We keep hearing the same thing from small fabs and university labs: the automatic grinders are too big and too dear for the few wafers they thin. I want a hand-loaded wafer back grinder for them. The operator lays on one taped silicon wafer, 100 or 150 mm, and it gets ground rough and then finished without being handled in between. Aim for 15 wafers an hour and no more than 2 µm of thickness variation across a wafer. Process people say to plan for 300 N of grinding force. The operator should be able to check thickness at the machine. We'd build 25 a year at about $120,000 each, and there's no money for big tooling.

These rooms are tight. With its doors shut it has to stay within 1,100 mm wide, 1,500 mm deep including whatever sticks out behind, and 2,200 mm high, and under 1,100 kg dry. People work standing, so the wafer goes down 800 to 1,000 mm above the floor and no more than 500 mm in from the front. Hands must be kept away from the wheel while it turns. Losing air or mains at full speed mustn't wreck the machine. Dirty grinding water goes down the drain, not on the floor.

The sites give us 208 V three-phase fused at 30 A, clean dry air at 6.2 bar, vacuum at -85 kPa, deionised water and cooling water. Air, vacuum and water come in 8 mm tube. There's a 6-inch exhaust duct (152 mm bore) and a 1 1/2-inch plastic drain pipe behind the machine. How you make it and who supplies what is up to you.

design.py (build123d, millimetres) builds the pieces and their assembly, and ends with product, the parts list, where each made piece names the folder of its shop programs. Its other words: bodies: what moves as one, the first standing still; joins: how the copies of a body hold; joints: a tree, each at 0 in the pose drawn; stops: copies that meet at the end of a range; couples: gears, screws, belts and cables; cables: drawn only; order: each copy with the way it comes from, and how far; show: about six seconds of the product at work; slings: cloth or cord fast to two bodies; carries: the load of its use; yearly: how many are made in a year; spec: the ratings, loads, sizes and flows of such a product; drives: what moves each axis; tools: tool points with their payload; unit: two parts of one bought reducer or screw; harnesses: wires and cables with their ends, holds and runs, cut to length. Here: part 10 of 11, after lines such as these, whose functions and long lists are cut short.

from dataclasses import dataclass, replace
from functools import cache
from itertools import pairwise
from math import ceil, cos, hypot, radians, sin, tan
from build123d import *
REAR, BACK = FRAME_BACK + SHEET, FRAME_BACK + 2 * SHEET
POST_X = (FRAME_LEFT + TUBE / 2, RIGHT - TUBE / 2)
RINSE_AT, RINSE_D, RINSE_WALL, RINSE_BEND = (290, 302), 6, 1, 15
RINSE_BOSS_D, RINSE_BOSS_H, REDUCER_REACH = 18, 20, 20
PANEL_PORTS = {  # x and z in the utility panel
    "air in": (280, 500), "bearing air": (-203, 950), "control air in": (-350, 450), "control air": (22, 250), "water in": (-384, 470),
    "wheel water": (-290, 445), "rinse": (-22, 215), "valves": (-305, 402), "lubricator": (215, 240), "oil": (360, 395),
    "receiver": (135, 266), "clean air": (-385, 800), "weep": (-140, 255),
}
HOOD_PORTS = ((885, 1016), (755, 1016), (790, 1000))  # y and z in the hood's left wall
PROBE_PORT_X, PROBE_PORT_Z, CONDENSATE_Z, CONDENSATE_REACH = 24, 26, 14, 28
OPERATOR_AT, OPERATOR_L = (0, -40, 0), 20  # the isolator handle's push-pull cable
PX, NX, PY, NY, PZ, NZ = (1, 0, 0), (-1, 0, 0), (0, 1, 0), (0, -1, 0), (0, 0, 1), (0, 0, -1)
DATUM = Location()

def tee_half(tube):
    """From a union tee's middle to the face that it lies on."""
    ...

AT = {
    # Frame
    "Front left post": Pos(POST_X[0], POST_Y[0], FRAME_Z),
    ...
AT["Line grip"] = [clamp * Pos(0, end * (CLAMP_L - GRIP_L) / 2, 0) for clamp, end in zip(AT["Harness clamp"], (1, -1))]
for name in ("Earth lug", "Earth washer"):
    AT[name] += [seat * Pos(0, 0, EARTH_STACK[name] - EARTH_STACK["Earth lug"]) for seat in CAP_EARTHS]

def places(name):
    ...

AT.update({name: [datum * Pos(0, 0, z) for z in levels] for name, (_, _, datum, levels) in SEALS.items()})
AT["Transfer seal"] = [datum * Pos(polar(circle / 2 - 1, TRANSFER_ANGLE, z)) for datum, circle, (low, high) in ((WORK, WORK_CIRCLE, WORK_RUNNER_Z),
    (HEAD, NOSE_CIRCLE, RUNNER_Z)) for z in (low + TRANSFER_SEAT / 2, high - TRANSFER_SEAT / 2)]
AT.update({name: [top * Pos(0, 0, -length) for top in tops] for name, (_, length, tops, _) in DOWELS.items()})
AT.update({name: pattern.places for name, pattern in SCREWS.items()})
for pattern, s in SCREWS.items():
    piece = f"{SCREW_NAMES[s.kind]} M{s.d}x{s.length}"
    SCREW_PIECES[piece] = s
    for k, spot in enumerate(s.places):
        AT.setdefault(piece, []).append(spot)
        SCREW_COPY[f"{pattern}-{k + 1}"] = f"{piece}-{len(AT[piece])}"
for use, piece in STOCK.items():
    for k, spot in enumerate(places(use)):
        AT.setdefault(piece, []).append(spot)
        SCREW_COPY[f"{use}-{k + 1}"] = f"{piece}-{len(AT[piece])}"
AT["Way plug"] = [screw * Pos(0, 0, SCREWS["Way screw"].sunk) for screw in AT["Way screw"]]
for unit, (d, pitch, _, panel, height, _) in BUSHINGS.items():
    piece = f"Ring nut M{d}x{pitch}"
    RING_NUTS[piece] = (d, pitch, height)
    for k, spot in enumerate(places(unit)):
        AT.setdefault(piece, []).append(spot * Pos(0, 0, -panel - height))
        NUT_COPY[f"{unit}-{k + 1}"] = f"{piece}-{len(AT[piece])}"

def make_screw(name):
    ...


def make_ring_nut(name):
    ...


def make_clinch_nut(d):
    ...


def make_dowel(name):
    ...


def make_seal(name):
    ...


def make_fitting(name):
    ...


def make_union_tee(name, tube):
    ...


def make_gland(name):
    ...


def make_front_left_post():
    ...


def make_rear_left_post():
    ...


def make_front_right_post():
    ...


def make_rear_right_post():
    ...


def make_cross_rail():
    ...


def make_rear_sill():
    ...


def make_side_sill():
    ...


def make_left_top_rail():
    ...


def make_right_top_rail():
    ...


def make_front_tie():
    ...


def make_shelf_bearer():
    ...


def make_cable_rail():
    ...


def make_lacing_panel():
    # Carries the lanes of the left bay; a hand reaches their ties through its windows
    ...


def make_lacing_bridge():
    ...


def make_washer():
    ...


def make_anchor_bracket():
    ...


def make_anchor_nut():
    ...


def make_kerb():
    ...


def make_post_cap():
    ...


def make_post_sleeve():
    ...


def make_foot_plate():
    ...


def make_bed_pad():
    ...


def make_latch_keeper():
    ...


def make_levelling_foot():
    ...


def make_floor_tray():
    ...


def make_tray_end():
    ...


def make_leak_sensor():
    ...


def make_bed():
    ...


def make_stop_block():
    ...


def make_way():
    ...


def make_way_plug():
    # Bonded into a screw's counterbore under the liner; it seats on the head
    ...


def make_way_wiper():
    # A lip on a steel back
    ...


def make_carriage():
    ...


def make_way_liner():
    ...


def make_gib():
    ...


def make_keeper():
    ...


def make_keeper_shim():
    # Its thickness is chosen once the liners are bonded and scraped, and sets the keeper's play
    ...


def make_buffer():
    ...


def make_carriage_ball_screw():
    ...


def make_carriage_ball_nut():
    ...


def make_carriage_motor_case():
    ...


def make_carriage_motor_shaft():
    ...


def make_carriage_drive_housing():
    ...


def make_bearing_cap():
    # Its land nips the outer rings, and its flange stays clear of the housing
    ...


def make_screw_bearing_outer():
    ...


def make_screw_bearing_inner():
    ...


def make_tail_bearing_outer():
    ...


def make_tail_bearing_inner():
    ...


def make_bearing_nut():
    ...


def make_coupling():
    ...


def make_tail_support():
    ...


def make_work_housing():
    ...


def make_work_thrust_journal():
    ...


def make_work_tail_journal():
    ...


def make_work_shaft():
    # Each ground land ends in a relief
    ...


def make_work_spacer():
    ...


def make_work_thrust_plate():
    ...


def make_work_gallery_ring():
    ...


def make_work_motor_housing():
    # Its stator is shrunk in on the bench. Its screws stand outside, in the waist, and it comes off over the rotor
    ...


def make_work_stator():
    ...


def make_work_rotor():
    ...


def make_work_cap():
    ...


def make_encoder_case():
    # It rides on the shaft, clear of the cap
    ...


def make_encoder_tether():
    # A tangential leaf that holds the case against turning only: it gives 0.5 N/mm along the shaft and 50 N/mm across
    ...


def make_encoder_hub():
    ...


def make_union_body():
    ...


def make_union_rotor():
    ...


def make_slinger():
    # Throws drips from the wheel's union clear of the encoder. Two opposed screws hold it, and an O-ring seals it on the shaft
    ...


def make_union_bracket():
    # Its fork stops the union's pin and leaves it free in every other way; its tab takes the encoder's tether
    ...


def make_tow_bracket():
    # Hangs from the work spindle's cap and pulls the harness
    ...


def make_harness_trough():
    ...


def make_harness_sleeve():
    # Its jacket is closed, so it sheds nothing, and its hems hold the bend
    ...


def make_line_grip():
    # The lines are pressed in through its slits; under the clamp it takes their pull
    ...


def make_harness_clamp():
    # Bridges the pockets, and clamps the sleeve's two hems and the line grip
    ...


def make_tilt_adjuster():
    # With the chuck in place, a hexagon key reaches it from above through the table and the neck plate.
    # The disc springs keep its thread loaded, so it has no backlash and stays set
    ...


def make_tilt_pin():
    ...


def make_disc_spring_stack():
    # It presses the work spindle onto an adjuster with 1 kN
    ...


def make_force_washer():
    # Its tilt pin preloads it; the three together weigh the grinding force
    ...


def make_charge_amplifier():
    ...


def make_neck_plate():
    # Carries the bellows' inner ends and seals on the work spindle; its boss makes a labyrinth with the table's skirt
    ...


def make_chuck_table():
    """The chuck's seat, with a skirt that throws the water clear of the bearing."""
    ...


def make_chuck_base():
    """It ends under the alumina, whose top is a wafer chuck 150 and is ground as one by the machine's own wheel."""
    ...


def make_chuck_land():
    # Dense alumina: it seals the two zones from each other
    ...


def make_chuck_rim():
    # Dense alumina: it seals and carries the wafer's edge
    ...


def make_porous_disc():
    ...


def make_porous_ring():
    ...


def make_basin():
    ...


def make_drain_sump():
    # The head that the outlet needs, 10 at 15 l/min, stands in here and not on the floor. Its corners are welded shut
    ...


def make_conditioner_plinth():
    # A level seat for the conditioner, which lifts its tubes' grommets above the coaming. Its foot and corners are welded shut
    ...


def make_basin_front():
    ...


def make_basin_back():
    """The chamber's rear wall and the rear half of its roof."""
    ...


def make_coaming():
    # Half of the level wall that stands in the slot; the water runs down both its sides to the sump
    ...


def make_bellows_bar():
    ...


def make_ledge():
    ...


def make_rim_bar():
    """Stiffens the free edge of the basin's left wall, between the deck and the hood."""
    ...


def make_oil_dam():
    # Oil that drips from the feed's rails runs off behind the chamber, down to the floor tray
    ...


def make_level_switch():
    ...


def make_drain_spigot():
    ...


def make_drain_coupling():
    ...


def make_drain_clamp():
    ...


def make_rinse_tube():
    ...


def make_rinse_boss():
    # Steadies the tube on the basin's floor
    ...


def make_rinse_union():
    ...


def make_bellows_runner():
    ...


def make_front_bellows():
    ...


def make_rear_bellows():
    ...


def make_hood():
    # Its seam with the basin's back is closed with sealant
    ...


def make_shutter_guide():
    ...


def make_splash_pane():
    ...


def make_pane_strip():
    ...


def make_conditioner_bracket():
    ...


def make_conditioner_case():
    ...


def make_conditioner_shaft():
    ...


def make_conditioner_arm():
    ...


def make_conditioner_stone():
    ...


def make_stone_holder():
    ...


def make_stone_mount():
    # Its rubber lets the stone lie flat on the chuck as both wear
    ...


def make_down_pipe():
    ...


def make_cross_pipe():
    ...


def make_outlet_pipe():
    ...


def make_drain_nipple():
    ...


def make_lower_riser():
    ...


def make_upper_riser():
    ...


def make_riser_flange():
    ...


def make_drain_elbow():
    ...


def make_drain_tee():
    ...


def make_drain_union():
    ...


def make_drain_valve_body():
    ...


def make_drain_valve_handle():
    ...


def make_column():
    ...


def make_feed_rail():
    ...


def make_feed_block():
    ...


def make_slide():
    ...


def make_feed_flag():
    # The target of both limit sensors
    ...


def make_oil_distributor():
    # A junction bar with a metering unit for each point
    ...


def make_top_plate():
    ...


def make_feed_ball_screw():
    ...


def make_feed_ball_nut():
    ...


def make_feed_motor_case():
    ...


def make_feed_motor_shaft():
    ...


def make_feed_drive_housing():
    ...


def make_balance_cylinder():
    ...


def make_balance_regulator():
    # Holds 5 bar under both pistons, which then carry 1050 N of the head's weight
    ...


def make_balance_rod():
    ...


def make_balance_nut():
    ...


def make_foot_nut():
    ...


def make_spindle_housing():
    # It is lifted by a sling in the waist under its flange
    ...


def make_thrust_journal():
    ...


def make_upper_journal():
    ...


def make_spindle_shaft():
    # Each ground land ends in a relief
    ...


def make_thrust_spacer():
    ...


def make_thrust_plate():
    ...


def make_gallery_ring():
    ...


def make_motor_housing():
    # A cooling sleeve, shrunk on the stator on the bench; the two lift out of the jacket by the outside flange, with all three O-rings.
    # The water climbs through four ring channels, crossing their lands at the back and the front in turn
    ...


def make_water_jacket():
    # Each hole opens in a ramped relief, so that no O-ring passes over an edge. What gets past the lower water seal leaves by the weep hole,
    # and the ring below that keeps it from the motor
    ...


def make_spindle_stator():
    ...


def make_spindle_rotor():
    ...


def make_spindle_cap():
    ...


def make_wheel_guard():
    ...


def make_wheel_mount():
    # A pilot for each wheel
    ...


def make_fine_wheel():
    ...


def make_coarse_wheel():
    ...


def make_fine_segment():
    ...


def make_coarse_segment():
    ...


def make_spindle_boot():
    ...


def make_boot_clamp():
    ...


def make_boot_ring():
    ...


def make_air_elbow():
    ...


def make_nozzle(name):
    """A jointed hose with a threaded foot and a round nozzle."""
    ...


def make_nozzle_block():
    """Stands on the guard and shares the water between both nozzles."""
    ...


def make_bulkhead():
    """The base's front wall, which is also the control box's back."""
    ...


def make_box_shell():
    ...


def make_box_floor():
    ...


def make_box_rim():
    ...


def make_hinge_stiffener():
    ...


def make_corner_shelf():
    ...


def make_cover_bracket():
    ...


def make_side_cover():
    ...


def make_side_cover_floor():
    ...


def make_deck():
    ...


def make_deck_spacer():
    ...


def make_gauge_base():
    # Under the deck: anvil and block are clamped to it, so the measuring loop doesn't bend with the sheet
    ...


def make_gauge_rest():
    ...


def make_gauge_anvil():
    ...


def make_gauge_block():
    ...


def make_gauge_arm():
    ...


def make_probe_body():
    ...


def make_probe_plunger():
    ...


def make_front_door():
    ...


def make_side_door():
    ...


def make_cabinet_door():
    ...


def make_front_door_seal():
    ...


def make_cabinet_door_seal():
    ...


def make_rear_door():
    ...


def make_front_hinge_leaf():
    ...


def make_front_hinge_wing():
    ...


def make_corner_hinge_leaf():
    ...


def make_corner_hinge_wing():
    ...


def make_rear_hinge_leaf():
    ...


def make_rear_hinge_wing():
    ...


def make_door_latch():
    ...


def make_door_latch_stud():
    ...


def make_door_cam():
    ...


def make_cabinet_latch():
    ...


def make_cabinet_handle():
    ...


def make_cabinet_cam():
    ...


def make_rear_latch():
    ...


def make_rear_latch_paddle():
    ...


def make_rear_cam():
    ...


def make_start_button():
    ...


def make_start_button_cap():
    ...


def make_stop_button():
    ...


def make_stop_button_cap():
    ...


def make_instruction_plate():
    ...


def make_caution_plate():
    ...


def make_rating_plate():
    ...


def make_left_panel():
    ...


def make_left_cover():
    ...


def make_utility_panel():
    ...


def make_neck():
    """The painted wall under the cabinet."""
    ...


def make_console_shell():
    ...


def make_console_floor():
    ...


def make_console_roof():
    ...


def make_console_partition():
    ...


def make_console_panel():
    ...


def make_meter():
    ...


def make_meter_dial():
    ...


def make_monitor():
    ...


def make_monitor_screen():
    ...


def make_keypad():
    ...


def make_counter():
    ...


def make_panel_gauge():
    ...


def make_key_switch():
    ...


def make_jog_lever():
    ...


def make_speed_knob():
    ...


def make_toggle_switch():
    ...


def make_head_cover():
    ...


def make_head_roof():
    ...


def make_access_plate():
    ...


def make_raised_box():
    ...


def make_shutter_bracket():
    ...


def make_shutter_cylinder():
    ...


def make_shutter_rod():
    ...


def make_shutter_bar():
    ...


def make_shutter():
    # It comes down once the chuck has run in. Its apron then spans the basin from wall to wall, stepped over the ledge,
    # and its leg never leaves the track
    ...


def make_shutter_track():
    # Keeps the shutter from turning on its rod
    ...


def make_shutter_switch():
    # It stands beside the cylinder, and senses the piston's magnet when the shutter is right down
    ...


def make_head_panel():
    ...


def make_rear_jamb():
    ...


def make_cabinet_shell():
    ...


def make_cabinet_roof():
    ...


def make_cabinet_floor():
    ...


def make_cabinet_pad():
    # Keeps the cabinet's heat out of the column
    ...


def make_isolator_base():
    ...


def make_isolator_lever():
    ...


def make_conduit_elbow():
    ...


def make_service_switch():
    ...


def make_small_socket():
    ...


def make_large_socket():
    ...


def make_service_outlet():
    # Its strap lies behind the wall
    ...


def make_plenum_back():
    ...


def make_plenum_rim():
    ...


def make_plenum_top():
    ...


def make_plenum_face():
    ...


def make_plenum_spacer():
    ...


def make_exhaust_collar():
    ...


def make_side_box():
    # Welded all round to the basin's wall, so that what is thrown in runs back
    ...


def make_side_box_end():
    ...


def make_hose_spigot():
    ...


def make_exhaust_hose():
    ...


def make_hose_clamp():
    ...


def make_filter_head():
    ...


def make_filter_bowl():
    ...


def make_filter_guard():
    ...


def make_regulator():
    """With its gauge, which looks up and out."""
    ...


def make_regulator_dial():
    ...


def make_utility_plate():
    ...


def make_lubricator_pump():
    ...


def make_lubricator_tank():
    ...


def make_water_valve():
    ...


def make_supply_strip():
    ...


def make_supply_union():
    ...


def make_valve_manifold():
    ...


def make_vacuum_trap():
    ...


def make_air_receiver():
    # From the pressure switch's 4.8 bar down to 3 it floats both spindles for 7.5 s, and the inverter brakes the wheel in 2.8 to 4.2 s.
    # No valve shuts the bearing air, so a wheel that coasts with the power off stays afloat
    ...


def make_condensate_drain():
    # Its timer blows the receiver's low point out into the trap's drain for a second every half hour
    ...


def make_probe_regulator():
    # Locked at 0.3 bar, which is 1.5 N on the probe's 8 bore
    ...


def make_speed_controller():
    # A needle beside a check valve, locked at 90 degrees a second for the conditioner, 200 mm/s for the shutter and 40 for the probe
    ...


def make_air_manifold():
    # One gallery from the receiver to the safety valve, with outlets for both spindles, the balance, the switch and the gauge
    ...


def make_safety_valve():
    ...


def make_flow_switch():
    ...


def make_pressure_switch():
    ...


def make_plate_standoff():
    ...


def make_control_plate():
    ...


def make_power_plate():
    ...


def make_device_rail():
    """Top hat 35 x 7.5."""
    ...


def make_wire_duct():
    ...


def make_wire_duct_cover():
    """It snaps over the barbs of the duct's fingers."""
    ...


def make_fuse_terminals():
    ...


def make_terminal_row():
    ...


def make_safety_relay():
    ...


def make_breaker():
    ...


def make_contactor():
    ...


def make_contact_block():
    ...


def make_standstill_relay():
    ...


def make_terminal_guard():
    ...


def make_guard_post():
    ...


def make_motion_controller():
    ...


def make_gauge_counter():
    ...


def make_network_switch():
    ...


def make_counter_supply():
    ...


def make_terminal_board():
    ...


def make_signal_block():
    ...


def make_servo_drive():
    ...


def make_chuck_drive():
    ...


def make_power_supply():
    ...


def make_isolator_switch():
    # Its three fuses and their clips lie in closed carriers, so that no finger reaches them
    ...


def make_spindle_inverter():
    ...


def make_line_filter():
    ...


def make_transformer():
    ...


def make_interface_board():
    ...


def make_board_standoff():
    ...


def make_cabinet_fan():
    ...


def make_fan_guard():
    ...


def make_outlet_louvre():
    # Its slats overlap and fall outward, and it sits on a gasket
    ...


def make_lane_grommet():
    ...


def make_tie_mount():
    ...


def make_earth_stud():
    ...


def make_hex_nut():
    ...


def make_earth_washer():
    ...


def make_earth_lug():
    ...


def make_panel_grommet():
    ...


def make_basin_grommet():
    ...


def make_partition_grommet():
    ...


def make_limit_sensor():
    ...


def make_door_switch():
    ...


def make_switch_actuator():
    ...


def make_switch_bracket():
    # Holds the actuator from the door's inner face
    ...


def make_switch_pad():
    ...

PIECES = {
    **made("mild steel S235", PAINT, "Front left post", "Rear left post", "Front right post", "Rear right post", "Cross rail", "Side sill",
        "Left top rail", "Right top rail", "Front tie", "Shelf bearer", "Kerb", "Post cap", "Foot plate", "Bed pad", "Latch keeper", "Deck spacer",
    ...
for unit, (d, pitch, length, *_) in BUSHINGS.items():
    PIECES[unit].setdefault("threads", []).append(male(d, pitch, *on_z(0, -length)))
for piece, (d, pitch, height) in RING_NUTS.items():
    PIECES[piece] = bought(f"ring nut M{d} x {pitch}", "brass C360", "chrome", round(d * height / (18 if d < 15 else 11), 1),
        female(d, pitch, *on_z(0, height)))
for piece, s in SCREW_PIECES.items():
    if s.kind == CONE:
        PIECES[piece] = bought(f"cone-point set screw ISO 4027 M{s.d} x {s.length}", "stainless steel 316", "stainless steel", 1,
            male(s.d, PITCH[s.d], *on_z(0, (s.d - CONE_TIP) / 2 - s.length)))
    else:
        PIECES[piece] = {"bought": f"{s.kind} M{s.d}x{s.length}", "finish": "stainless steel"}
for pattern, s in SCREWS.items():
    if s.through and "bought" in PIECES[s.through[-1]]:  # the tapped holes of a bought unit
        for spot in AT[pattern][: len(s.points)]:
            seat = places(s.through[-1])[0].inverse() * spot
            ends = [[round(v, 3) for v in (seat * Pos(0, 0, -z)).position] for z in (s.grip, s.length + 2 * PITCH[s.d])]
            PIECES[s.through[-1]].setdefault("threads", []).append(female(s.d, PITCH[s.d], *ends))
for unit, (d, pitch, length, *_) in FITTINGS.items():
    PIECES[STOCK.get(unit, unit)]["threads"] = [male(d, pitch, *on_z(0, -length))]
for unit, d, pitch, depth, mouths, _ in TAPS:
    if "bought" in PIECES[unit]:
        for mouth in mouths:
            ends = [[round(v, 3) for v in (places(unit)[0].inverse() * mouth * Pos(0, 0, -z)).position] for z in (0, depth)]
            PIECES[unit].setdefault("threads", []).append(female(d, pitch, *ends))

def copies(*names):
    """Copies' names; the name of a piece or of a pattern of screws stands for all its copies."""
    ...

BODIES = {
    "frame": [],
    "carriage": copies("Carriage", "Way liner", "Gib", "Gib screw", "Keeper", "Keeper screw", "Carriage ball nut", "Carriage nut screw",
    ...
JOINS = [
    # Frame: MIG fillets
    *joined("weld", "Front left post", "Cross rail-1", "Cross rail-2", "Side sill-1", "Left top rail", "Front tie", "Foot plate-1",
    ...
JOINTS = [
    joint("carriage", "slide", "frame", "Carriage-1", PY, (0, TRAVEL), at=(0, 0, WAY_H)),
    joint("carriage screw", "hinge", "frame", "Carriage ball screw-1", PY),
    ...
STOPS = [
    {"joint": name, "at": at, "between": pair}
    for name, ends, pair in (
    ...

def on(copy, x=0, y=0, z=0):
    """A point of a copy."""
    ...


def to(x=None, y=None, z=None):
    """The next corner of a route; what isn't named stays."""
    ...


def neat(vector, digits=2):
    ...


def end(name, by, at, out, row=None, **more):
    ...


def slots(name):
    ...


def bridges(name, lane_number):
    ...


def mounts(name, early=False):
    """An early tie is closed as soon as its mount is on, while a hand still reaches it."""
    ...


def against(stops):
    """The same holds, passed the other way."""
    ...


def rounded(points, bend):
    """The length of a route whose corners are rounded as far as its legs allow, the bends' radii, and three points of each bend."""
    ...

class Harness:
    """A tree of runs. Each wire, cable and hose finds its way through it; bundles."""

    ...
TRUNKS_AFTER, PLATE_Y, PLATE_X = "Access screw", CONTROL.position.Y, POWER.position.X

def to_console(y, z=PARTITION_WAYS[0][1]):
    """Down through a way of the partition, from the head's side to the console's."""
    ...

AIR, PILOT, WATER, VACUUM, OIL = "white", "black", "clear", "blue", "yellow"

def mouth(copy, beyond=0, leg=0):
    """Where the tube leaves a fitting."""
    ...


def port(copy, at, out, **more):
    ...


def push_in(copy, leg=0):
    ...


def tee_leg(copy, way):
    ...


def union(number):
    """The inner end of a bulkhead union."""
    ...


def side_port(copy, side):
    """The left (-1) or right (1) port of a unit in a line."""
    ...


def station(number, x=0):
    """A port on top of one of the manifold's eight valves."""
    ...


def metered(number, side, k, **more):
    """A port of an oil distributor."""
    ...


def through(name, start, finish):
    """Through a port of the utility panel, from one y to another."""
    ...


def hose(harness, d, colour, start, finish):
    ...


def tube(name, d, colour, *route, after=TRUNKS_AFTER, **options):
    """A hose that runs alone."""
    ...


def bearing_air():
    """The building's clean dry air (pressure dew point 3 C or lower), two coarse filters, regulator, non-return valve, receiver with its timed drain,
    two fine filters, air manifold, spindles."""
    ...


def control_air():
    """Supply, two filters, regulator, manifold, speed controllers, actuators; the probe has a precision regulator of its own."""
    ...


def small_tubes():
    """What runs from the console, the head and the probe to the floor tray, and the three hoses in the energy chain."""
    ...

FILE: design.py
def vacuum():
    """Supply, trap, manifold, rotary union; valves 6 (blow-off), 7 (back-flush) and 8 (vacuum) share the chuck's port. The trap and the receiver drain
    by one tube."""
    tube("Vacuum in", 8, VACUUM, union(2), (-88, 975, 174), to(x=215), (215, 960, 299), port("Vacuum trap-1", (0, 54, 165), PY), bend=60)
    tube("Vacuum to manifold", 8, VACUUM, port("Vacuum trap-1", (0, -54, 165), NY), to(y=637), station(8, -15))
    tube("Vacuum pressure", 4, VACUUM, port("Valve manifold-1", (-48, 77, 48), NX), to(x=145), port("Pressure switch-3", (18, 0, 48), PX))
    tube("Trap drain", 8, WATER, port("Vacuum trap-1", (0, 50, CONDENSATE_Z), PY), tee_leg("Water tee-4", PX))
    tube("Condensate", 8, WATER, side_port("Condensate drain-1", 1), tee_leg("Water tee-4", PZ))
    tube("Drain out", 8, WATER, tee_leg("Water tee-4", NX), to(y=978), (-88, 966, 164), to(y=1010), (-88, 1040, 146), union(1), bend=60)


def water():
    """Grinding water: supply, flow switch 2, regulator, valve 1 to the shaft and the nozzles, valve 2 to the rinse tube and the chuck's back-flush.
    Motor water: supply, jacket, flow switch 1, return."""
    tube("Water in", 8, WATER, union(5), (-88, 975, 215), side_port("Flow switch-2", 1))
    tube("Water to regulator", 8, WATER, side_port("Flow switch-2", -1), to(x=-368), *through("water in", 975, 1135), (-420, 1135, 540), to(z=640),
        side_port("Regulator-3", -1), bend=60)
    tube("Water to tee", 8, WATER, side_port("Regulator-3", 1), to(x=-300), to(y=REAR + tee_half(8), z=592), tee_leg("Water tee-2", PX))
    tube("Water to valve 1", 8, WATER, tee_leg("Water tee-2", PZ), to(x=-358), (-358, 1111, 495), side_port("Water valve-1", -1))
    tube("Water to valve 2", 8, WATER, tee_leg("Water tee-2", NX), to(z=458), to(x=-200), (-150, 1111, 490), side_port("Water valve-2", -1),
        bend=30)
    tube("Wheel water", 8, WATER, side_port("Water valve-1", 1), to(x=-188), to(y=1135, z=440), *through("wheel water", 1130, 1025),
        (-265, 1025, on("Water tee-1")[2]), tee_leg("Water tee-1", NX), bend=80)
    nozzles, (y, z) = Harness("Nozzle water", TRUNKS_AFTER), HOOD_PORTS[2]
    start, finish = tee_leg("Water tee-1", PZ), push_in("Water elbow-1")
    nozzles.lay(start, to(x=-200), (-200, y, z), (-130, y, z), (-95, 750, 1020), finish, bend=24)
    hose(nozzles, 6, PILOT, start, finish)
    tube("Rinse water", 8, WATER, side_port("Water valve-2", 1), to(x=20), (-15, 1125, 300), *through("rinse", 1130, 975), (322, 975, 180),
        to(y=820, z=on("Water tee-3")[2]), tee_leg("Water tee-3", NX), bend=60)
    tube("Rinse tube", 8, WATER, tee_leg("Water tee-3", PX), to(y=600), (325, 420, 420), (300, 400, 620), (*RINSE_AT[:2], 690),
        port("Rinse union-1", (0, 0, -REDUCER_REACH), NZ), bend=60)
    tube("Back-flush", 8, WATER, tee_leg("Water tee-3", PZ), to(x=270), to(z=250), (230, 615, 250), station(7))


def head_hoses():
    """Water and oil of the head: a loop each to the partition, and together down to the left bay."""
    wet = Harness("Head hoses", TRUNKS_AFTER)
    top, *head = slots("head wet")
    riser, down, jacket = slots("console wet"), slots("wet down"), slots("jacket")
    wet.lay(*head, *to_console(848), *riser, (-222, 850, 1040), (-235, 860, 975), (-345, 880, 965), *down)
    wet.lay(*jacket, head[1])
    start, finish = push_in("Union fitting-2"), tee_leg("Water tee-1", PX)
    wet.lay(start, to(z=1790), (top.at.X, top.at.Y, 1790), top, head[0])
    wet.lay(*riser, (-230, 835, 1040), (-265, 850, finish.at.Z), finish)
    hose(wet, 8, WATER, start, finish)
    for k, corners, finish in ((1, [(-384, 918, 215), (-280, 918, 215), (-230, 945, 208), (-88, 950, 206)], union(4)),
            (2, [(-384, 935, 186)], side_port("Flow switch-1", -1))):
        start = push_in(f"Jacket fitting-{k}")
        wet.lay(start, mouth(start.name, 60), (-115, 630, (start.at.Z + 1420) / 2), (-135, 720, 1420), *jacket)
        wet.lay(down[-1], *corners, finish, bend=60)
        hose(wet, 8, WATER, start, finish)
    tube("Motor water out", 8, WATER, side_port("Flow switch-1", 1), to(x=-88), union(3), bend=60)
    # What weeps past the seal of the wheel's union shows in a clear tube, which goes on to the building's drain
    x, z = PANEL_PORTS["weep"]
    start, finish, rear = push_in("Pilot fitting-3"), end("Drain", "open", (x, REAR + 40, z - 110), PZ), against(bridges("rear rail", 0))
    wet.lay(start, (-130, 780, 1600), (-172, 850, 1580), head[0])
    wet.lay(rear[0], (x - 30, 965, 315), *through("weep", 960, REAR + 40), finish, bend=30)
    hose(wet, 4, WATER, start, finish)
    start, finish = metered(2, 1, 2, after=copies("Nut elbow-2")[0]), tee_leg("Oil tee-1", PZ)
    wet.lay(start, (-125, 897, 1356), (-176, 885, 1395), *slots("head oil"), *to_console(850), *riser)
    wet.lay(down[-1], (-370, 945, 420), (-340, 978, 320), *rear, (275, 975, 325), (275, finish.at.Y, finish.at.Z), finish)
    hose(wet, 4, OIL, start, finish)


def oil():
    """Lubricator, tee, a distributor on the carriage for both ways and the ball nut, and one on the slide for the rail blocks and the feed nut."""
    tube("Oil in", 6, OIL, port("Lubricator pump-1", (42, 86, 178), PZ), to(z=PANEL_PORTS["oil"][1]), *through("oil", 1110, 960),
        (POST_X[1], on("Oil tee-1")[1], 462), tee_leg("Oil tee-1", PX), after="Post sleeve", bend=24)
    ways, ties = Harness("Way oil", "Tilt pin"), against(mounts("way oil"))
    ways.lay(*ties)
    for start, before, after, finish in (
        (push_in("Oil elbow-1"), [to(y=541)], [(195, 541, 758), (195, 473, 759)], metered(1, -1, 4)),
        (push_in("Nut elbow-1"), [(-135, 541, 757)], [(272, 541, 758), (272, 473, 759)], metered(1, 1, 4)),
    ):
        ways.lay(start, *before, ties[0], bend=40)
        ways.lay(ties[1], *after, finish, bend=40)
        hose(ways, 4, OIL, start, finish)
    tube("Right way oil", 4, OIL, push_in("Oil elbow-2"), to(y=391), metered(1, -1, 0), after="Tilt pin")
    # The rail blocks' tubes have the length to be pushed into the distributor while the head hangs before the column
    for k, side, row, up in ((3, 1, 1, -1), (4, 1, 3, 1), (5, -1, 0, -1), (6, -1, 4, 1)):
        start, finish = push_in(f"Oil elbow-{k}"), metered(2, side, row)
        far = [start.at + (-14, 0, 0), start.at + (-44, 0, 18 * up), finish.at + (-93, 0, 0)]
        near = [(start.at + finish.at) / 2 + (0, 0, 32 * up)]
        tube(f"Rail block oil {k - 2}", 4, OIL, start, *(far if side > 0 else near), finish, after="Oil elbow-6")
    tube("Feed nut oil", 4, OIL, push_in("Nut elbow-2"), mouth("Nut elbow-2", 29), metered(2, -1, 1), after="Nut elbow-2")


for plumbing in (bearing_air, control_air, small_tubes, vacuum, water, head_hoses, oil):
    plumbing()


def push_pull_cable():
    """From the isolator's handle to its switch; it stays under "cables", as it carries no current."""
    start, finish = Vector(on("Isolator base-1", *OPERATOR_AT[:2], -OPERATOR_L)), Vector(on("Isolator switch-1", 55, 0, 55))
    points = [start, Vector(340, start.Y, start.Z), Vector(finish.X, start.Y, finish.Z), finish]
    bends = rounded(points, 60)[2]
    legs = [b - a for a, b in pairwise(points)]
    through = zip([start, bends[0], bends[2], bends[3], bends[5], finish], [leg for leg in legs for _ in (0, 1)])
    return {"d": 9, "finish": "black plastic", "through": [["frame", neat(point), neat(leg.normalized(), 4)] for point, leg in through]}


ISOLATOR_CABLE = push_pull_cable()


def placed(name, piece):
    return [place * piece for place in places(name)]


if __name__ == "__main__":
    assembly = Compound(children=[
        AT["Front left post"] * make_front_left_post(),  # Front left post-1
        AT["Rear left post"] * make_rear_left_post(),  # Rear left post-1
        AT["Front right post"] * make_front_right_post(),  # Front right post-1
        AT["Rear right post"] * make_rear_right_post(),  # Rear right post-1
        *placed("Cross rail", make_cross_rail()),  # Cross rail
        *placed("Side sill", make_side_sill()),  # Side sill
        AT["Left top rail"] * make_left_top_rail(),  # Left top rail-1
        AT["Right top rail"] * make_right_top_rail(),  # Right top rail-1
        AT["Front tie"] * make_front_tie(),  # Front tie-1
        *placed("Shelf bearer", make_shelf_bearer()),  # Shelf bearer
        AT["Kerb"] * make_kerb(),  # Kerb-1
        *placed("Post cap", make_post_cap()),  # Post cap
        *placed("Foot plate", make_foot_plate()),  # Foot plate
        *placed("Bed pad", make_bed_pad()),  # Bed pad
        AT["Latch keeper"] * make_latch_keeper(),  # Latch keeper-1
        *placed("Deck spacer", make_deck_spacer()),  # Deck spacer
        *placed("Plate standoff", make_plate_standoff()),  # Plate standoff
        *placed("Cable rail", make_cable_rail()),  # Cable rail
        AT["Hinge stiffener"] * make_hinge_stiffener(),  # Hinge stiffener-1
        AT["Rear sill"] * make_rear_sill(),  # Rear sill-1
        *placed("Anchor bracket", make_anchor_bracket()),  # Anchor bracket
        AT["Floor tray"] * make_floor_tray(),  # Floor tray-1
        DATUM * make_bulkhead(),  # Bulkhead-1
        DATUM * make_box_shell(),  # Box shell-1
        AT["Box floor"] * make_box_floor(),  # Box floor-1
        AT["Box rim"] * make_box_rim(),  # Box rim-1
        AT["Corner shelf"] * make_corner_shelf(),  # Corner shelf-1
        AT["Cover bracket"] * make_cover_bracket(),  # Cover bracket-1
        AT["Front door"] * make_front_door(),  # Front door-1
        AT["Side door"] * make_side_door(),  # Side door-1
        AT["Cabinet door"] * make_cabinet_door(),  # Cabinet door-1
        AT["Rear door"] * make_rear_door(),  # Rear door-1
        DATUM * make_left_panel(),  # Left panel-1
        AT["Left cover"] * make_left_cover(),  # Left cover-1
        DATUM * make_utility_panel(),  # Utility panel-1
        DATUM * make_neck(),  # Neck-1
        DATUM * make_console_shell(),  # Console shell-1
        AT["Console floor"] * make_console_floor(),  # Console floor-1
        AT["Console roof"] * make_console_roof(),  # Console roof-1
        DATUM * make_console_partition(),  # Console partition-1
        AT["Head cover"] * make_head_cover(),  # Head cover-1
        AT["Head roof"] * make_head_roof(),  # Head roof-1
        AT["Access plate"] * make_access_plate(),  # Access plate-1
        AT["Raised box"] * make_raised_box(),  # Raised box-1
        AT["Shutter bracket"] * make_shutter_bracket(),  # Shutter bracket-1
        DATUM * make_head_panel(),  # Head panel-1
        AT["Rear jamb"] * make_rear_jamb(),  # Rear jamb-1
        DATUM * make_cabinet_shell(),  # Cabinet shell-1
        AT["Cabinet roof"] * make_cabinet_roof(),  # Cabinet roof-1
        AT["Cabinet floor"] * make_cabinet_floor(),  # Cabinet floor-1
        *placed("Switch bracket", make_switch_bracket()),  # Switch bracket
        AT["Switch pad"] * make_switch_pad(),  # Switch pad-1
        AT["Harness trough"] * make_harness_trough(),  # Harness trough-1
        AT["Control plate"] * make_control_plate(),  # Control plate-1
        AT["Power plate"] * make_power_plate(),  # Power plate-1
        *placed("Door cam", make_door_cam()),  # Door cam
        AT["Cabinet cam"] * make_cabinet_cam(),  # Cabinet cam-1
        AT["Bed"] * make_bed(),  # Bed-1
        AT["Carriage"] * make_carriage(),  # Carriage-1
        AT["Column"] * make_column(),  # Column-1
        AT["Slide"] * make_slide(),  # Slide-1
        *placed("Way", make_way()),  # Way
        *placed("Way liner", make_way_liner()),  # Way liner
        AT["Gib"] * make_gib(),  # Gib-1
        *placed("Keeper", make_keeper()),  # Keeper
        AT["Work thrust journal"] * make_work_thrust_journal(),  # Work thrust journal-1
        AT["Work tail journal"] * make_work_tail_journal(),  # Work tail journal-1
        AT["Work thrust plate"] * make_work_thrust_plate(),  # Work thrust plate-1
        AT["Thrust journal"] * make_thrust_journal(),  # Thrust journal-1
        AT["Upper journal"] * make_upper_journal(),  # Upper journal-1
        AT["Thrust spacer"] * make_thrust_spacer(),  # Thrust spacer-1
        AT["Thrust plate"] * make_thrust_plate(),  # Thrust plate-1
        AT["Work gallery ring"] * make_work_gallery_ring(),  # Work gallery ring-1
        AT["Gallery ring"] * make_gallery_ring(),  # Gallery ring-1
        AT["Carriage drive housing"] * make_carriage_drive_housing(),  # Carriage drive housing-1
        AT["Feed drive housing"] * make_feed_drive_housing(),  # Feed drive housing-1

        *placed("Bearing cap", make_bearing_cap()),  # Bearing cap
        AT["Tail support"] * make_tail_support(),  # Tail support-1
        AT["Stop block"] * make_stop_block(),  # Stop block-1
        AT["Top plate"] * make_top_plate(),  # Top plate-1
        AT["Feed flag"] * make_feed_flag(),  # Feed flag-1
        AT["Work shaft"] * make_work_shaft(),  # Work shaft-1
        AT["Spindle shaft"] * make_spindle_shaft(),  # Spindle shaft-1
        AT["Work spacer"] * make_work_spacer(),  # Work spacer-1
        AT["Work motor housing"] * make_work_motor_housing(),  # Work motor housing-1
        AT["Work cap"] * make_work_cap(),  # Work cap-1
        AT["Spindle housing"] * make_spindle_housing(),  # Spindle housing-1
        AT["Motor housing"] * make_motor_housing(),  # Motor housing-1
        AT["Water jacket"] * make_water_jacket(),  # Water jacket-1
        AT["Spindle cap"] * make_spindle_cap(),  # Spindle cap-1
        AT["Gauge anvil"] * make_gauge_anvil(),  # Gauge anvil-1
        AT["Work housing"] * make_work_housing(),  # Work housing-1
        *placed("Tilt adjuster", make_tilt_adjuster()),  # Tilt adjuster
        AT["Chuck table"] * make_chuck_table(),  # Chuck table-1
        AT["Chuck base"] * make_chuck_base(),  # Chuck base-1
        AT["Porous disc"] * make_porous_disc(),  # Porous disc-1
        AT["Porous ring"] * make_porous_ring(),  # Porous ring-1
        AT["Chuck land"] * make_chuck_land(),  # Chuck land-1
        AT["Chuck rim"] * make_chuck_rim(),  # Chuck rim-1
        AT["Drain spigot"] * make_drain_spigot(),  # Drain spigot-1
        AT["Drain sump"] * make_drain_sump(),  # Drain sump-1
        AT["Conditioner plinth"] * make_conditioner_plinth(),  # Conditioner plinth-1
        AT["Rinse tube"] * make_rinse_tube(),  # Rinse tube-1
        AT["Rinse boss"] * make_rinse_boss(),  # Rinse boss-1
        AT["Shutter guide"] * make_shutter_guide(),  # Shutter guide-1
        AT["Pane strip"] * make_pane_strip(),  # Pane strip-1
        *placed("Union bracket", make_union_bracket()),  # Union bracket
        AT["Boot ring"] * make_boot_ring(),  # Boot ring-1
        AT["Deck"] * make_deck(),  # Deck-1
        AT["Side cover"] * make_side_cover(),  # Side cover-1
        AT["Side cover floor"] * make_side_cover_floor(),  # Side cover floor-1
        AT["Plenum back"] * make_plenum_back(),  # Plenum back-1
        AT["Plenum rim"] * make_plenum_rim(),  # Plenum rim-1
        AT["Plenum top"] * make_plenum_top(),  # Plenum top-1
        AT["Plenum face"] * make_plenum_face(),  # Plenum face-1
        *placed("Plenum spacer", make_plenum_spacer()),  # Plenum spacer
        AT["Exhaust collar"] * make_exhaust_collar(),  # Exhaust collar-1
        AT["Side box"] * make_side_box(),  # Side box-1
        DATUM * make_side_box_end(),  # Side box end-1
        *placed("Hose spigot", make_hose_spigot()),  # Hose spigot
        AT["Supply strip"] * make_supply_strip(),  # Supply strip-1
        AT["Tow bracket"] * make_tow_bracket(),  # Tow bracket-1
        AT["Wheel mount"] * make_wheel_mount(),  # Wheel mount-1
        AT["Fine wheel"] * make_fine_wheel(),  # Fine wheel-1
        AT["Coarse wheel"] * make_coarse_wheel(),  # Coarse wheel-1
        AT["Conditioner arm"] * make_conditioner_arm(),  # Conditioner arm-1
        AT["Stone holder"] * make_stone_holder(),  # Stone holder-1
        AT["Air manifold"] * make_air_manifold(),  # Air manifold-1
        *placed("Harness clamp", make_harness_clamp()),  # Harness clamp
        AT["Wheel guard"] * make_wheel_guard(),  # Wheel guard-1
        AT["Gauge block"] * make_gauge_block(),  # Gauge block-1
        AT["Neck plate"] * make_neck_plate(),  # Neck plate-1
        AT["Gauge arm"] * make_gauge_arm(),  # Gauge arm-1
        DATUM * make_basin(),  # Basin-1
        DATUM * make_basin_front(),  # Basin front-1
        DATUM * make_basin_back(),  # Basin back-1
        *placed("Coaming", make_coaming()),  # Coaming
        *placed("Bellows bar", make_bellows_bar()),  # Bellows bar
        AT["Conditioner bracket"] * make_conditioner_bracket(),  # Conditioner bracket-1
        DATUM * make_hood(),  # Hood-1
        AT["Ledge"] * make_ledge(),  # Ledge-1
        AT["Rim bar"] * make_rim_bar(),  # Rim bar-1
        AT["Console panel"] * make_console_panel(),  # Console panel-1
        AT["Rating plate"] * make_rating_plate(),  # Rating plate-1
        AT["Utility plate"] * make_utility_plate(),  # Utility plate-1
        AT["Gauge rest"] * make_gauge_rest(),  # Gauge rest-1
        AT["Terminal guard"] * make_terminal_guard(),  # Terminal guard-1
        AT["Splash pane"] * make_splash_pane(),  # Splash pane-1
        AT["Instruction plate"] * make_instruction_plate(),  # Instruction plate-1
        AT["Caution plate"] * make_caution_plate(),  # Caution plate-1
        AT["Down pipe"] * make_down_pipe(),  # Down pipe-1
        AT["Cross pipe"] * make_cross_pipe(),  # Cross pipe-1
        AT["Outlet pipe"] * make_outlet_pipe(),  # Outlet pipe-1
        *placed("Drain nipple", make_drain_nipple()),  # Drain nipple
        AT["Post sleeve"] * make_post_sleeve(),  # Post sleeve-1
        AT["Lower riser"] * make_lower_riser(),  # Lower riser-1
        AT["Upper riser"] * make_upper_riser(),  # Upper riser-1
        AT["Interface board"] * make_interface_board(),  # Interface board-1
        *placed("Levelling foot", make_levelling_foot()),  # Levelling foot
        *placed("Foot nut", make_foot_nut()),  # Foot nut
        *placed("Anchor nut", make_anchor_nut()),  # Anchor nut
        *placed("Buffer", make_buffer()),  # Buffer
        AT["Carriage ball screw"] * make_carriage_ball_screw(),  # Carriage ball screw-1
        AT["Carriage ball nut"] * make_carriage_ball_nut(),  # Carriage ball nut-1
        AT["Feed ball screw"] * make_feed_ball_screw(),  # Feed ball screw-1
        AT["Feed ball nut"] * make_feed_ball_nut(),  # Feed ball nut-1
        *placed("Screw bearing outer", make_screw_bearing_outer()),  # Screw bearing outer
        *placed("Screw bearing inner", make_screw_bearing_inner()),  # Screw bearing inner
        AT["Tail bearing outer"] * make_tail_bearing_outer(),  # Tail bearing outer-1
        AT["Tail bearing inner"] * make_tail_bearing_inner(),  # Tail bearing inner-1
        *placed("Bearing nut", make_bearing_nut()),  # Bearing nut
        *placed("Coupling", make_coupling()),  # Coupling
        AT["Carriage motor case"] * make_carriage_motor_case(),  # Carriage motor case-1
        AT["Carriage motor shaft"] * make_carriage_motor_shaft(),  # Carriage motor shaft-1
        AT["Feed motor case"] * make_feed_motor_case(),  # Feed motor case-1
        AT["Feed motor shaft"] * make_feed_motor_shaft(),  # Feed motor shaft-1
        *placed("Feed rail", make_feed_rail()),  # Feed rail
        *placed("Feed block", make_feed_block()),  # Feed block
        *placed("Balance cylinder", make_balance_cylinder()),  # Balance cylinder
        *placed("Balance rod", make_balance_rod()),  # Balance rod
        *placed("Balance nut", make_balance_nut()),  # Balance nut
        AT["Balance regulator"] * make_balance_regulator(),  # Balance regulator-1
        *placed("Way plug", make_way_plug()),  # Way plug
        *placed("Way wiper", make_way_wiper()),  # Way wiper
        *placed("Oil distributor", make_oil_distributor()),  # Oil distributor
        *placed("Tube fitting M10", make_fitting("Union fitting")),  # Tube fitting M10
        *placed("Tube elbow M10", make_fitting("Air fitting")),  # Tube elbow M10
        AT["Balance tee"] * make_fitting("Balance tee"),  # Balance tee-1
        *placed("Oil elbow", make_fitting("Oil elbow")),  # Oil elbow
        *placed("Main fitting", make_fitting("Main fitting")),  # Main fitting
        AT["Check valve"] * make_fitting("Check valve"),  # Check valve-1
        *placed("Branch fitting", make_fitting("Branch fitting")),  # Branch fitting
        *placed("Tube fitting M6", make_fitting("Pilot fitting")),  # Tube fitting M6
        AT["Safety valve"] * make_safety_valve(),  # Safety valve-1
        AT["Harness sleeve"] * make_harness_sleeve(),  # Harness sleeve-1
        AT["Oil tee"] * make_union_tee("Oil tee", 6),  # Oil tee-1
        *placed("Water tee", make_union_tee("Water tee", 8)),  # Water tee
        AT["Rinse union"] * make_rinse_union(),  # Rinse union-1
        AT["Work gland"] * make_gland("Work gland"),  # Work gland-1
        AT["Spindle gland"] * make_gland("Spindle gland"),  # Spindle gland-1
        *placed("Jacket seal", make_seal("Jacket seal")),  # Jacket seal
        *placed("Gallery seal", make_seal("Gallery seal")),  # Gallery seal
        *placed("Mount seal", make_seal("Mount seal")),  # Mount seal
        *placed("Work gallery seal", make_seal("Work gallery seal")),  # Work gallery seal
        *placed("Neck seal", make_seal("Neck seal")),  # Neck seal
        *placed("Table seal", make_seal("Table seal")),  # Table seal
        *placed("Chuck seal", make_seal("Chuck seal")),  # Chuck seal
        *placed("Transfer seal", make_seal("Transfer seal")),  # Transfer seal
        *placed("Column dowel", make_dowel("Column dowel")),  # Column dowel
        *placed("Top plate dowel", make_dowel("Top plate dowel")),  # Top plate dowel
        *placed("Drive dowel", make_dowel("Drive dowel")),  # Drive dowel
        *placed("Thrust dowel", make_dowel("Thrust dowel")),  # Thrust dowel
        *placed("Work thrust dowel", make_dowel("Work thrust dowel")),  # Work thrust dowel
        AT["Work stator"] * make_work_stator(),  # Work stator-1
        AT["Work rotor"] * make_work_rotor(),  # Work rotor-1
        AT["Spindle stator"] * make_spindle_stator(),  # Spindle stator-1
        AT["Spindle rotor"] * make_spindle_rotor(),  # Spindle rotor-1
        *placed("Encoder case", make_encoder_case()),  # Encoder case
        *placed("Encoder hub", make_encoder_hub()),  # Encoder hub
        *placed("Union body", make_union_body()),  # Union body
        *placed("Union rotor", make_union_rotor()),  # Union rotor
        *placed("Tilt pin", make_tilt_pin()),  # Tilt pin
        *placed("Disc spring stack", make_disc_spring_stack()),  # Disc spring stack
        *placed("Keeper shim", make_keeper_shim()),  # Keeper shim
        *placed("Bellows runner", make_bellows_runner()),  # Bellows runner
        *placed("Tray end", make_tray_end()),  # Tray end
        AT["Leak sensor"] * make_leak_sensor(),  # Leak sensor-1
        AT["Level switch"] * make_level_switch(),  # Level switch-1
        AT["Oil dam"] * make_oil_dam(),  # Oil dam-1
        AT["Drain coupling"] * make_drain_coupling(),  # Drain coupling-1
        *placed("Drain clamp", make_drain_clamp()),  # Drain clamp
        AT["Stone mount"] * make_stone_mount(),  # Stone mount-1
        AT["Slinger"] * make_slinger(),  # Slinger-1
        *placed("Slinger seal", make_seal("Slinger seal")),  # Slinger seal
        *placed("Encoder tether", make_encoder_tether()),  # Encoder tether
        AT["Gauge base"] * make_gauge_base(),  # Gauge base-1
        *placed("Force washer", make_force_washer()),  # Force washer
        AT["Charge amplifier"] * make_charge_amplifier(),  # Charge amplifier-1
        *placed("Fine segment", make_fine_segment()),  # Fine segment
        *placed("Coarse segment", make_coarse_segment()),  # Coarse segment
        AT["Spindle boot"] * make_spindle_boot(),  # Spindle boot-1
        AT["Boot clamp"] * make_boot_clamp(),  # Boot clamp-1
        *placed("Air elbow", make_air_elbow()),  # Air elbow
        AT["Nozzle block"] * make_nozzle_block(),  # Nozzle block-1
        AT["Front nozzle"] * make_nozzle("Front nozzle"),  # Front nozzle-1
        AT["Rear nozzle"] * make_nozzle("Rear nozzle"),  # Rear nozzle-1
        AT["Front bellows"] * make_front_bellows(),  # Front bellows-1
        AT["Rear bellows"] * make_rear_bellows(),  # Rear bellows-1
        AT["Conditioner case"] * make_conditioner_case(),  # Conditioner case-1
        AT["Conditioner shaft"] * make_conditioner_shaft(),  # Conditioner shaft-1
        AT["Conditioner stone"] * make_conditioner_stone(),  # Conditioner stone-1
        *placed("Drain elbow", make_drain_elbow()),  # Drain elbow
        AT["Drain tee"] * make_drain_tee(),  # Drain tee-1
        AT["Drain union"] * make_drain_union(),  # Drain union-1
        AT["Riser flange"] * make_riser_flange(),  # Riser flange-1
        AT["Drain valve body"] * make_drain_valve_body(),  # Drain valve body-1
        AT["Drain valve handle"] * make_drain_valve_handle(),  # Drain valve handle-1
        AT["Exhaust hose"] * make_exhaust_hose(),  # Exhaust hose-1
        *placed("Hose clamp", make_hose_clamp()),  # Hose clamp
        AT["Probe body"] * make_probe_body(),  # Probe body-1
        AT["Probe plunger"] * make_probe_plunger(),  # Probe plunger-1
        AT["Shutter cylinder"] * make_shutter_cylinder(),  # Shutter cylinder-1
        AT["Shutter rod"] * make_shutter_rod(),  # Shutter rod-1
        AT["Shutter bar"] * make_shutter_bar(),  # Shutter bar-1
        AT["Shutter"] * make_shutter(),  # Shutter-1
        AT["Shutter track"] * make_shutter_track(),  # Shutter track-1
        AT["Shutter switch"] * make_shutter_switch(),  # Shutter switch-1
        AT["Front hinge leaf"] * make_front_hinge_leaf(),  # Front hinge leaf-1
        AT["Front hinge wing"] * make_front_hinge_wing(),  # Front hinge wing-1
        *placed("Corner hinge leaf", make_corner_hinge_leaf()),  # Corner hinge leaf
        *placed("Corner hinge wing", make_corner_hinge_wing()),  # Corner hinge wing
        AT["Rear hinge leaf"] * make_rear_hinge_leaf(),  # Rear hinge leaf-1
        AT["Rear hinge wing"] * make_rear_hinge_wing(),  # Rear hinge wing-1
        AT["Front door seal"] * make_front_door_seal(),  # Front door seal-1
        AT["Cabinet door seal"] * make_cabinet_door_seal(),  # Cabinet door seal-1
        *placed("Door latch", make_door_latch()),  # Door latch
        *placed("Door latch stud", make_door_latch_stud()),  # Door latch stud
        AT["Cabinet latch"] * make_cabinet_latch(),  # Cabinet latch-1
        AT["Cabinet handle"] * make_cabinet_handle(),  # Cabinet handle-1
        *placed("Rear latch", make_rear_latch()),  # Rear latch
        *placed("Rear latch paddle", make_rear_latch_paddle()),  # Rear latch paddle
        *placed("Rear cam", make_rear_cam()),  # Rear cam
        *placed("Start button", make_start_button()),  # Start button
        *placed("Start button cap", make_start_button_cap()),  # Start button cap
        AT["Stop button"] * make_stop_button(),  # Stop button-1
        AT["Stop button cap"] * make_stop_button_cap(),  # Stop button cap-1
        AT["Key switch"] * make_key_switch(),  # Key switch-1
        AT["Jog lever"] * make_jog_lever(),  # Jog lever-1
        AT["Speed knob"] * make_speed_knob(),  # Speed knob-1
        *placed("Toggle switch", make_toggle_switch()),  # Toggle switch
        *placed("Panel gauge", make_panel_gauge()),  # Panel gauge
        *placed("Meter", make_meter()),  # Meter
        *placed("Meter dial", make_meter_dial()),  # Meter dial
        AT["Monitor"] * make_monitor(),  # Monitor-1
        AT["Monitor screen"] * make_monitor_screen(),  # Monitor screen-1
        *placed("Keypad", make_keypad()),  # Keypad
        AT["Counter"] * make_counter(),  # Counter-1
        AT["Isolator base"] * make_isolator_base(),  # Isolator base-1
        AT["Isolator lever"] * make_isolator_lever(),  # Isolator lever-1
        AT["Conduit elbow"] * make_conduit_elbow(),  # Conduit elbow-1
        AT["Service switch"] * make_service_switch(),  # Service switch-1
        AT["Small socket"] * make_small_socket(),  # Small socket-1
        AT["Service outlet"] * make_service_outlet(),  # Service outlet-1
        AT["Large socket"] * make_large_socket(),  # Large socket-1
        *placed("Filter head", make_filter_head()),  # Filter head
        *placed("Filter bowl", make_filter_bowl()),  # Filter bowl
        *placed("Filter guard", make_filter_guard()),  # Filter guard
        *placed("Regulator", make_regulator()),  # Regulator
        *placed("Regulator dial", make_regulator_dial()),  # Regulator dial
        AT["Lubricator pump"] * make_lubricator_pump(),  # Lubricator pump-1
        AT["Lubricator tank"] * make_lubricator_tank(),  # Lubricator tank-1
        *placed("Water valve", make_water_valve()),  # Water valve
        *placed("Supply union", make_supply_union()),  # Supply union
        AT["Valve manifold"] * make_valve_manifold(),  # Valve manifold-1
        AT["Vacuum trap"] * make_vacuum_trap(),  # Vacuum trap-1
        AT["Air receiver"] * make_air_receiver(),  # Air receiver-1
        AT["Condensate drain"] * make_condensate_drain(),  # Condensate drain-1
        AT["Probe regulator"] * make_probe_regulator(),  # Probe regulator-1
        *placed("Speed controller", make_speed_controller()),  # Speed controller
        *placed("Pressure switch", make_pressure_switch()),  # Pressure switch
        *placed("Flow switch", make_flow_switch()),  # Flow switch
        *placed("Device rail", make_device_rail()),  # Device rail
        *placed("Wire duct", make_wire_duct()),  # Wire duct
        AT["Motion controller"] * make_motion_controller(),  # Motion controller-1
        AT["Gauge counter"] * make_gauge_counter(),  # Gauge counter-1
        AT["Terminal board"] * make_terminal_board(),  # Terminal board-1
        *placed("Signal block", make_signal_block()),  # Signal block
        *placed("Servo drive", make_servo_drive()),  # Servo drive
        AT["Chuck drive"] * make_chuck_drive(),  # Chuck drive-1
        AT["Power supply"] * make_power_supply(),  # Power supply-1
        AT["Isolator switch"] * make_isolator_switch(),  # Isolator switch-1
        AT["Spindle inverter"] * make_spindle_inverter(),  # Spindle inverter-1
        AT["Line filter"] * make_line_filter(),  # Line filter-1
        AT["Transformer"] * make_transformer(),  # Transformer-1
        AT["Fuse terminals"] * make_fuse_terminals(),  # Fuse terminals-1
        *placed("Terminal row", make_terminal_row()),  # Terminal row
        *placed("Safety relay", make_safety_relay()),  # Safety relay
        *placed("Breaker", make_breaker()),  # Breaker
        *placed("Contactor", make_contactor()),  # Contactor
        *placed("Contact block", make_contact_block()),  # Contact block
        AT["Standstill relay"] * make_standstill_relay(),  # Standstill relay-1
        AT["Network switch"] * make_network_switch(),  # Network switch-1
        AT["Counter supply"] * make_counter_supply(),  # Counter supply-1
        *placed("Guard post", make_guard_post()),  # Guard post
        *placed("Board standoff", make_board_standoff()),  # Board standoff
        *placed("Panel grommet", make_panel_grommet()),  # Panel grommet
        *placed("Basin grommet", make_basin_grommet()),  # Basin grommet
        *placed("Partition grommet", make_partition_grommet()),  # Partition grommet
        AT["Cabinet fan"] * make_cabinet_fan(),  # Cabinet fan-1
        *placed("Limit sensor", make_limit_sensor()),  # Limit sensor
        *placed("Door switch", make_door_switch()),  # Door switch
        *placed("Switch actuator", make_switch_actuator()),  # Switch actuator
        AT["Fan guard"] * make_fan_guard(),  # Fan guard-1
        AT["Outlet louvre"] * make_outlet_louvre(),  # Outlet louvre-1
        *placed("Cabinet pad", make_cabinet_pad()),  # Cabinet pad
        *placed("Lane grommet", make_lane_grommet()),  # Lane grommet
        AT["Lacing panel"] * make_lacing_panel(),  # Lacing panel-1
        *placed("Lacing bridge", make_lacing_bridge()),  # Lacing bridge
        *placed("Tie mount", make_tie_mount()),  # Tie mount
        *placed("Line grip", make_line_grip()),  # Line grip
        *placed("Wire duct cover", make_wire_duct_cover()),  # Wire duct cover
        *placed("Earth stud", make_earth_stud()),  # Earth stud
        *placed("Earth lug", make_earth_lug()),  # Earth lug
        *placed("Earth washer", make_earth_washer()),  # Earth washer
        *placed("Hex nut M6", make_hex_nut()),  # Hex nut M6
        *placed("Washer M4", make_washer()),  # Washer M4
        *placed("Clinch nut M4", make_clinch_nut(4)),  # Clinch nut M4
        *placed("Clinch nut M5", make_clinch_nut(5)),  # Clinch nut M5
        *placed("Ring nut M10x0.75", make_ring_nut("Ring nut M10x0.75")),  # Ring nut M10x0.75
        *placed("Ring nut M12x1", make_ring_nut("Ring nut M12x1")),  # Ring nut M12x1
        *placed("Ring nut M19x1", make_ring_nut("Ring nut M19x1")),  # Ring nut M19x1
        *placed("Ring nut M22x1", make_ring_nut("Ring nut M22x1")),  # Ring nut M22x1
        *placed("Ring nut M22x1.5", make_ring_nut("Ring nut M22x1.5")),  # Ring nut M22x1.5
        *placed("Ring nut M30x1.5", make_ring_nut("Ring nut M30x1.5")),  # Ring nut M30x1.5
        *placed("Ring nut M32x1.5", make_ring_nut("Ring nut M32x1.5")),  # Ring nut M32x1.5

        *placed("Ring nut M52x1.5", make_ring_nut("Ring nut M52x1.5")),  # Ring nut M52x1.5
        *placed("Panel screw M6x10", make_screw("Panel screw M6x10")),  # Panel screw M6x10
        *placed("Cap screw M16x45", make_screw("Cap screw M16x45")),  # Cap screw M16x45
        *placed("Cap screw M8x30", make_screw("Cap screw M8x30")),  # Cap screw M8x30
        *placed("Set screw M6x30", make_screw("Set screw M6x30")),  # Set screw M6x30
        *placed("Panel screw M4x12", make_screw("Panel screw M4x12")),  # Panel screw M4x12
        *placed("Cap screw M4x25", make_screw("Cap screw M4x25")),  # Cap screw M4x25
        *placed("Cap screw M5x20", make_screw("Cap screw M5x20")),  # Cap screw M5x20
        *placed("Cap screw M4x16", make_screw("Cap screw M4x16")),  # Cap screw M4x16
        *placed("Cap screw M6x25", make_screw("Cap screw M6x25")),  # Cap screw M6x25
        *placed("Cap screw M16x70", make_screw("Cap screw M16x70")),  # Cap screw M16x70
        *placed("Cap screw M5x55", make_screw("Cap screw M5x55")),  # Cap screw M5x55
        *placed("Set screw M5x8", make_screw("Set screw M5x8")),  # Set screw M5x8
        *placed("Set screw M4x4", make_screw("Set screw M4x4")),  # Set screw M4x4
        *placed("Cap screw M6x30", make_screw("Cap screw M6x30")),  # Cap screw M6x30
        *placed("Cone screw M4x12", make_screw("Cone screw M4x12")),  # Cone screw M4x12
        *placed("Panel screw M5x10", make_screw("Panel screw M5x10")),  # Panel screw M5x10
        *placed("Panel screw M4x10", make_screw("Panel screw M4x10")),  # Panel screw M4x10
        *placed("Cap screw M10x45", make_screw("Cap screw M10x45")),  # Cap screw M10x45
        *placed("Cap screw M6x70", make_screw("Cap screw M6x70")),  # Cap screw M6x70
        *placed("Set screw M6x8", make_screw("Set screw M6x8")),  # Set screw M6x8
        *placed("Panel screw M3x8", make_screw("Panel screw M3x8")),  # Panel screw M3x8
        *placed("Cap screw M5x100", make_screw("Cap screw M5x100")),  # Cap screw M5x100
        *placed("Cap screw M8x50", make_screw("Cap screw M8x50")),  # Cap screw M8x50
        *placed("Set screw M10x10", make_screw("Set screw M10x10")),  # Set screw M10x10
    ])

product = {
    "name": "Wafer back grinder",
    "yearly": 25,
    "pieces": PIECES,
    "bodies": BODIES,
    "joins": JOINS,
    "joints": JOINTS,
    "stops": STOPS,
    "couples": [
        {"follows": "carriage screw", "drive": "carriage", "ratio": -72, "between": ["Carriage ball screw-1", "Carriage ball nut-1"], "unit": True},
        {"follows": "feed screw", "drive": "feed", "ratio": -72, "between": ["Feed ball screw-1", "Feed ball nut-1"], "unit": True},
    ],
    # Both bellows, the rubber boot and the harness are screwed or clamped to their two bodies, and fold or roll without ever being taut
    "slings": [["Front bellows-1", "frame", "carriage"], ["Rear bellows-1", "frame", "carriage"], ["Spindle boot-1", "frame", "head"],
        ["Harness sleeve-1", "frame", "carriage"]],
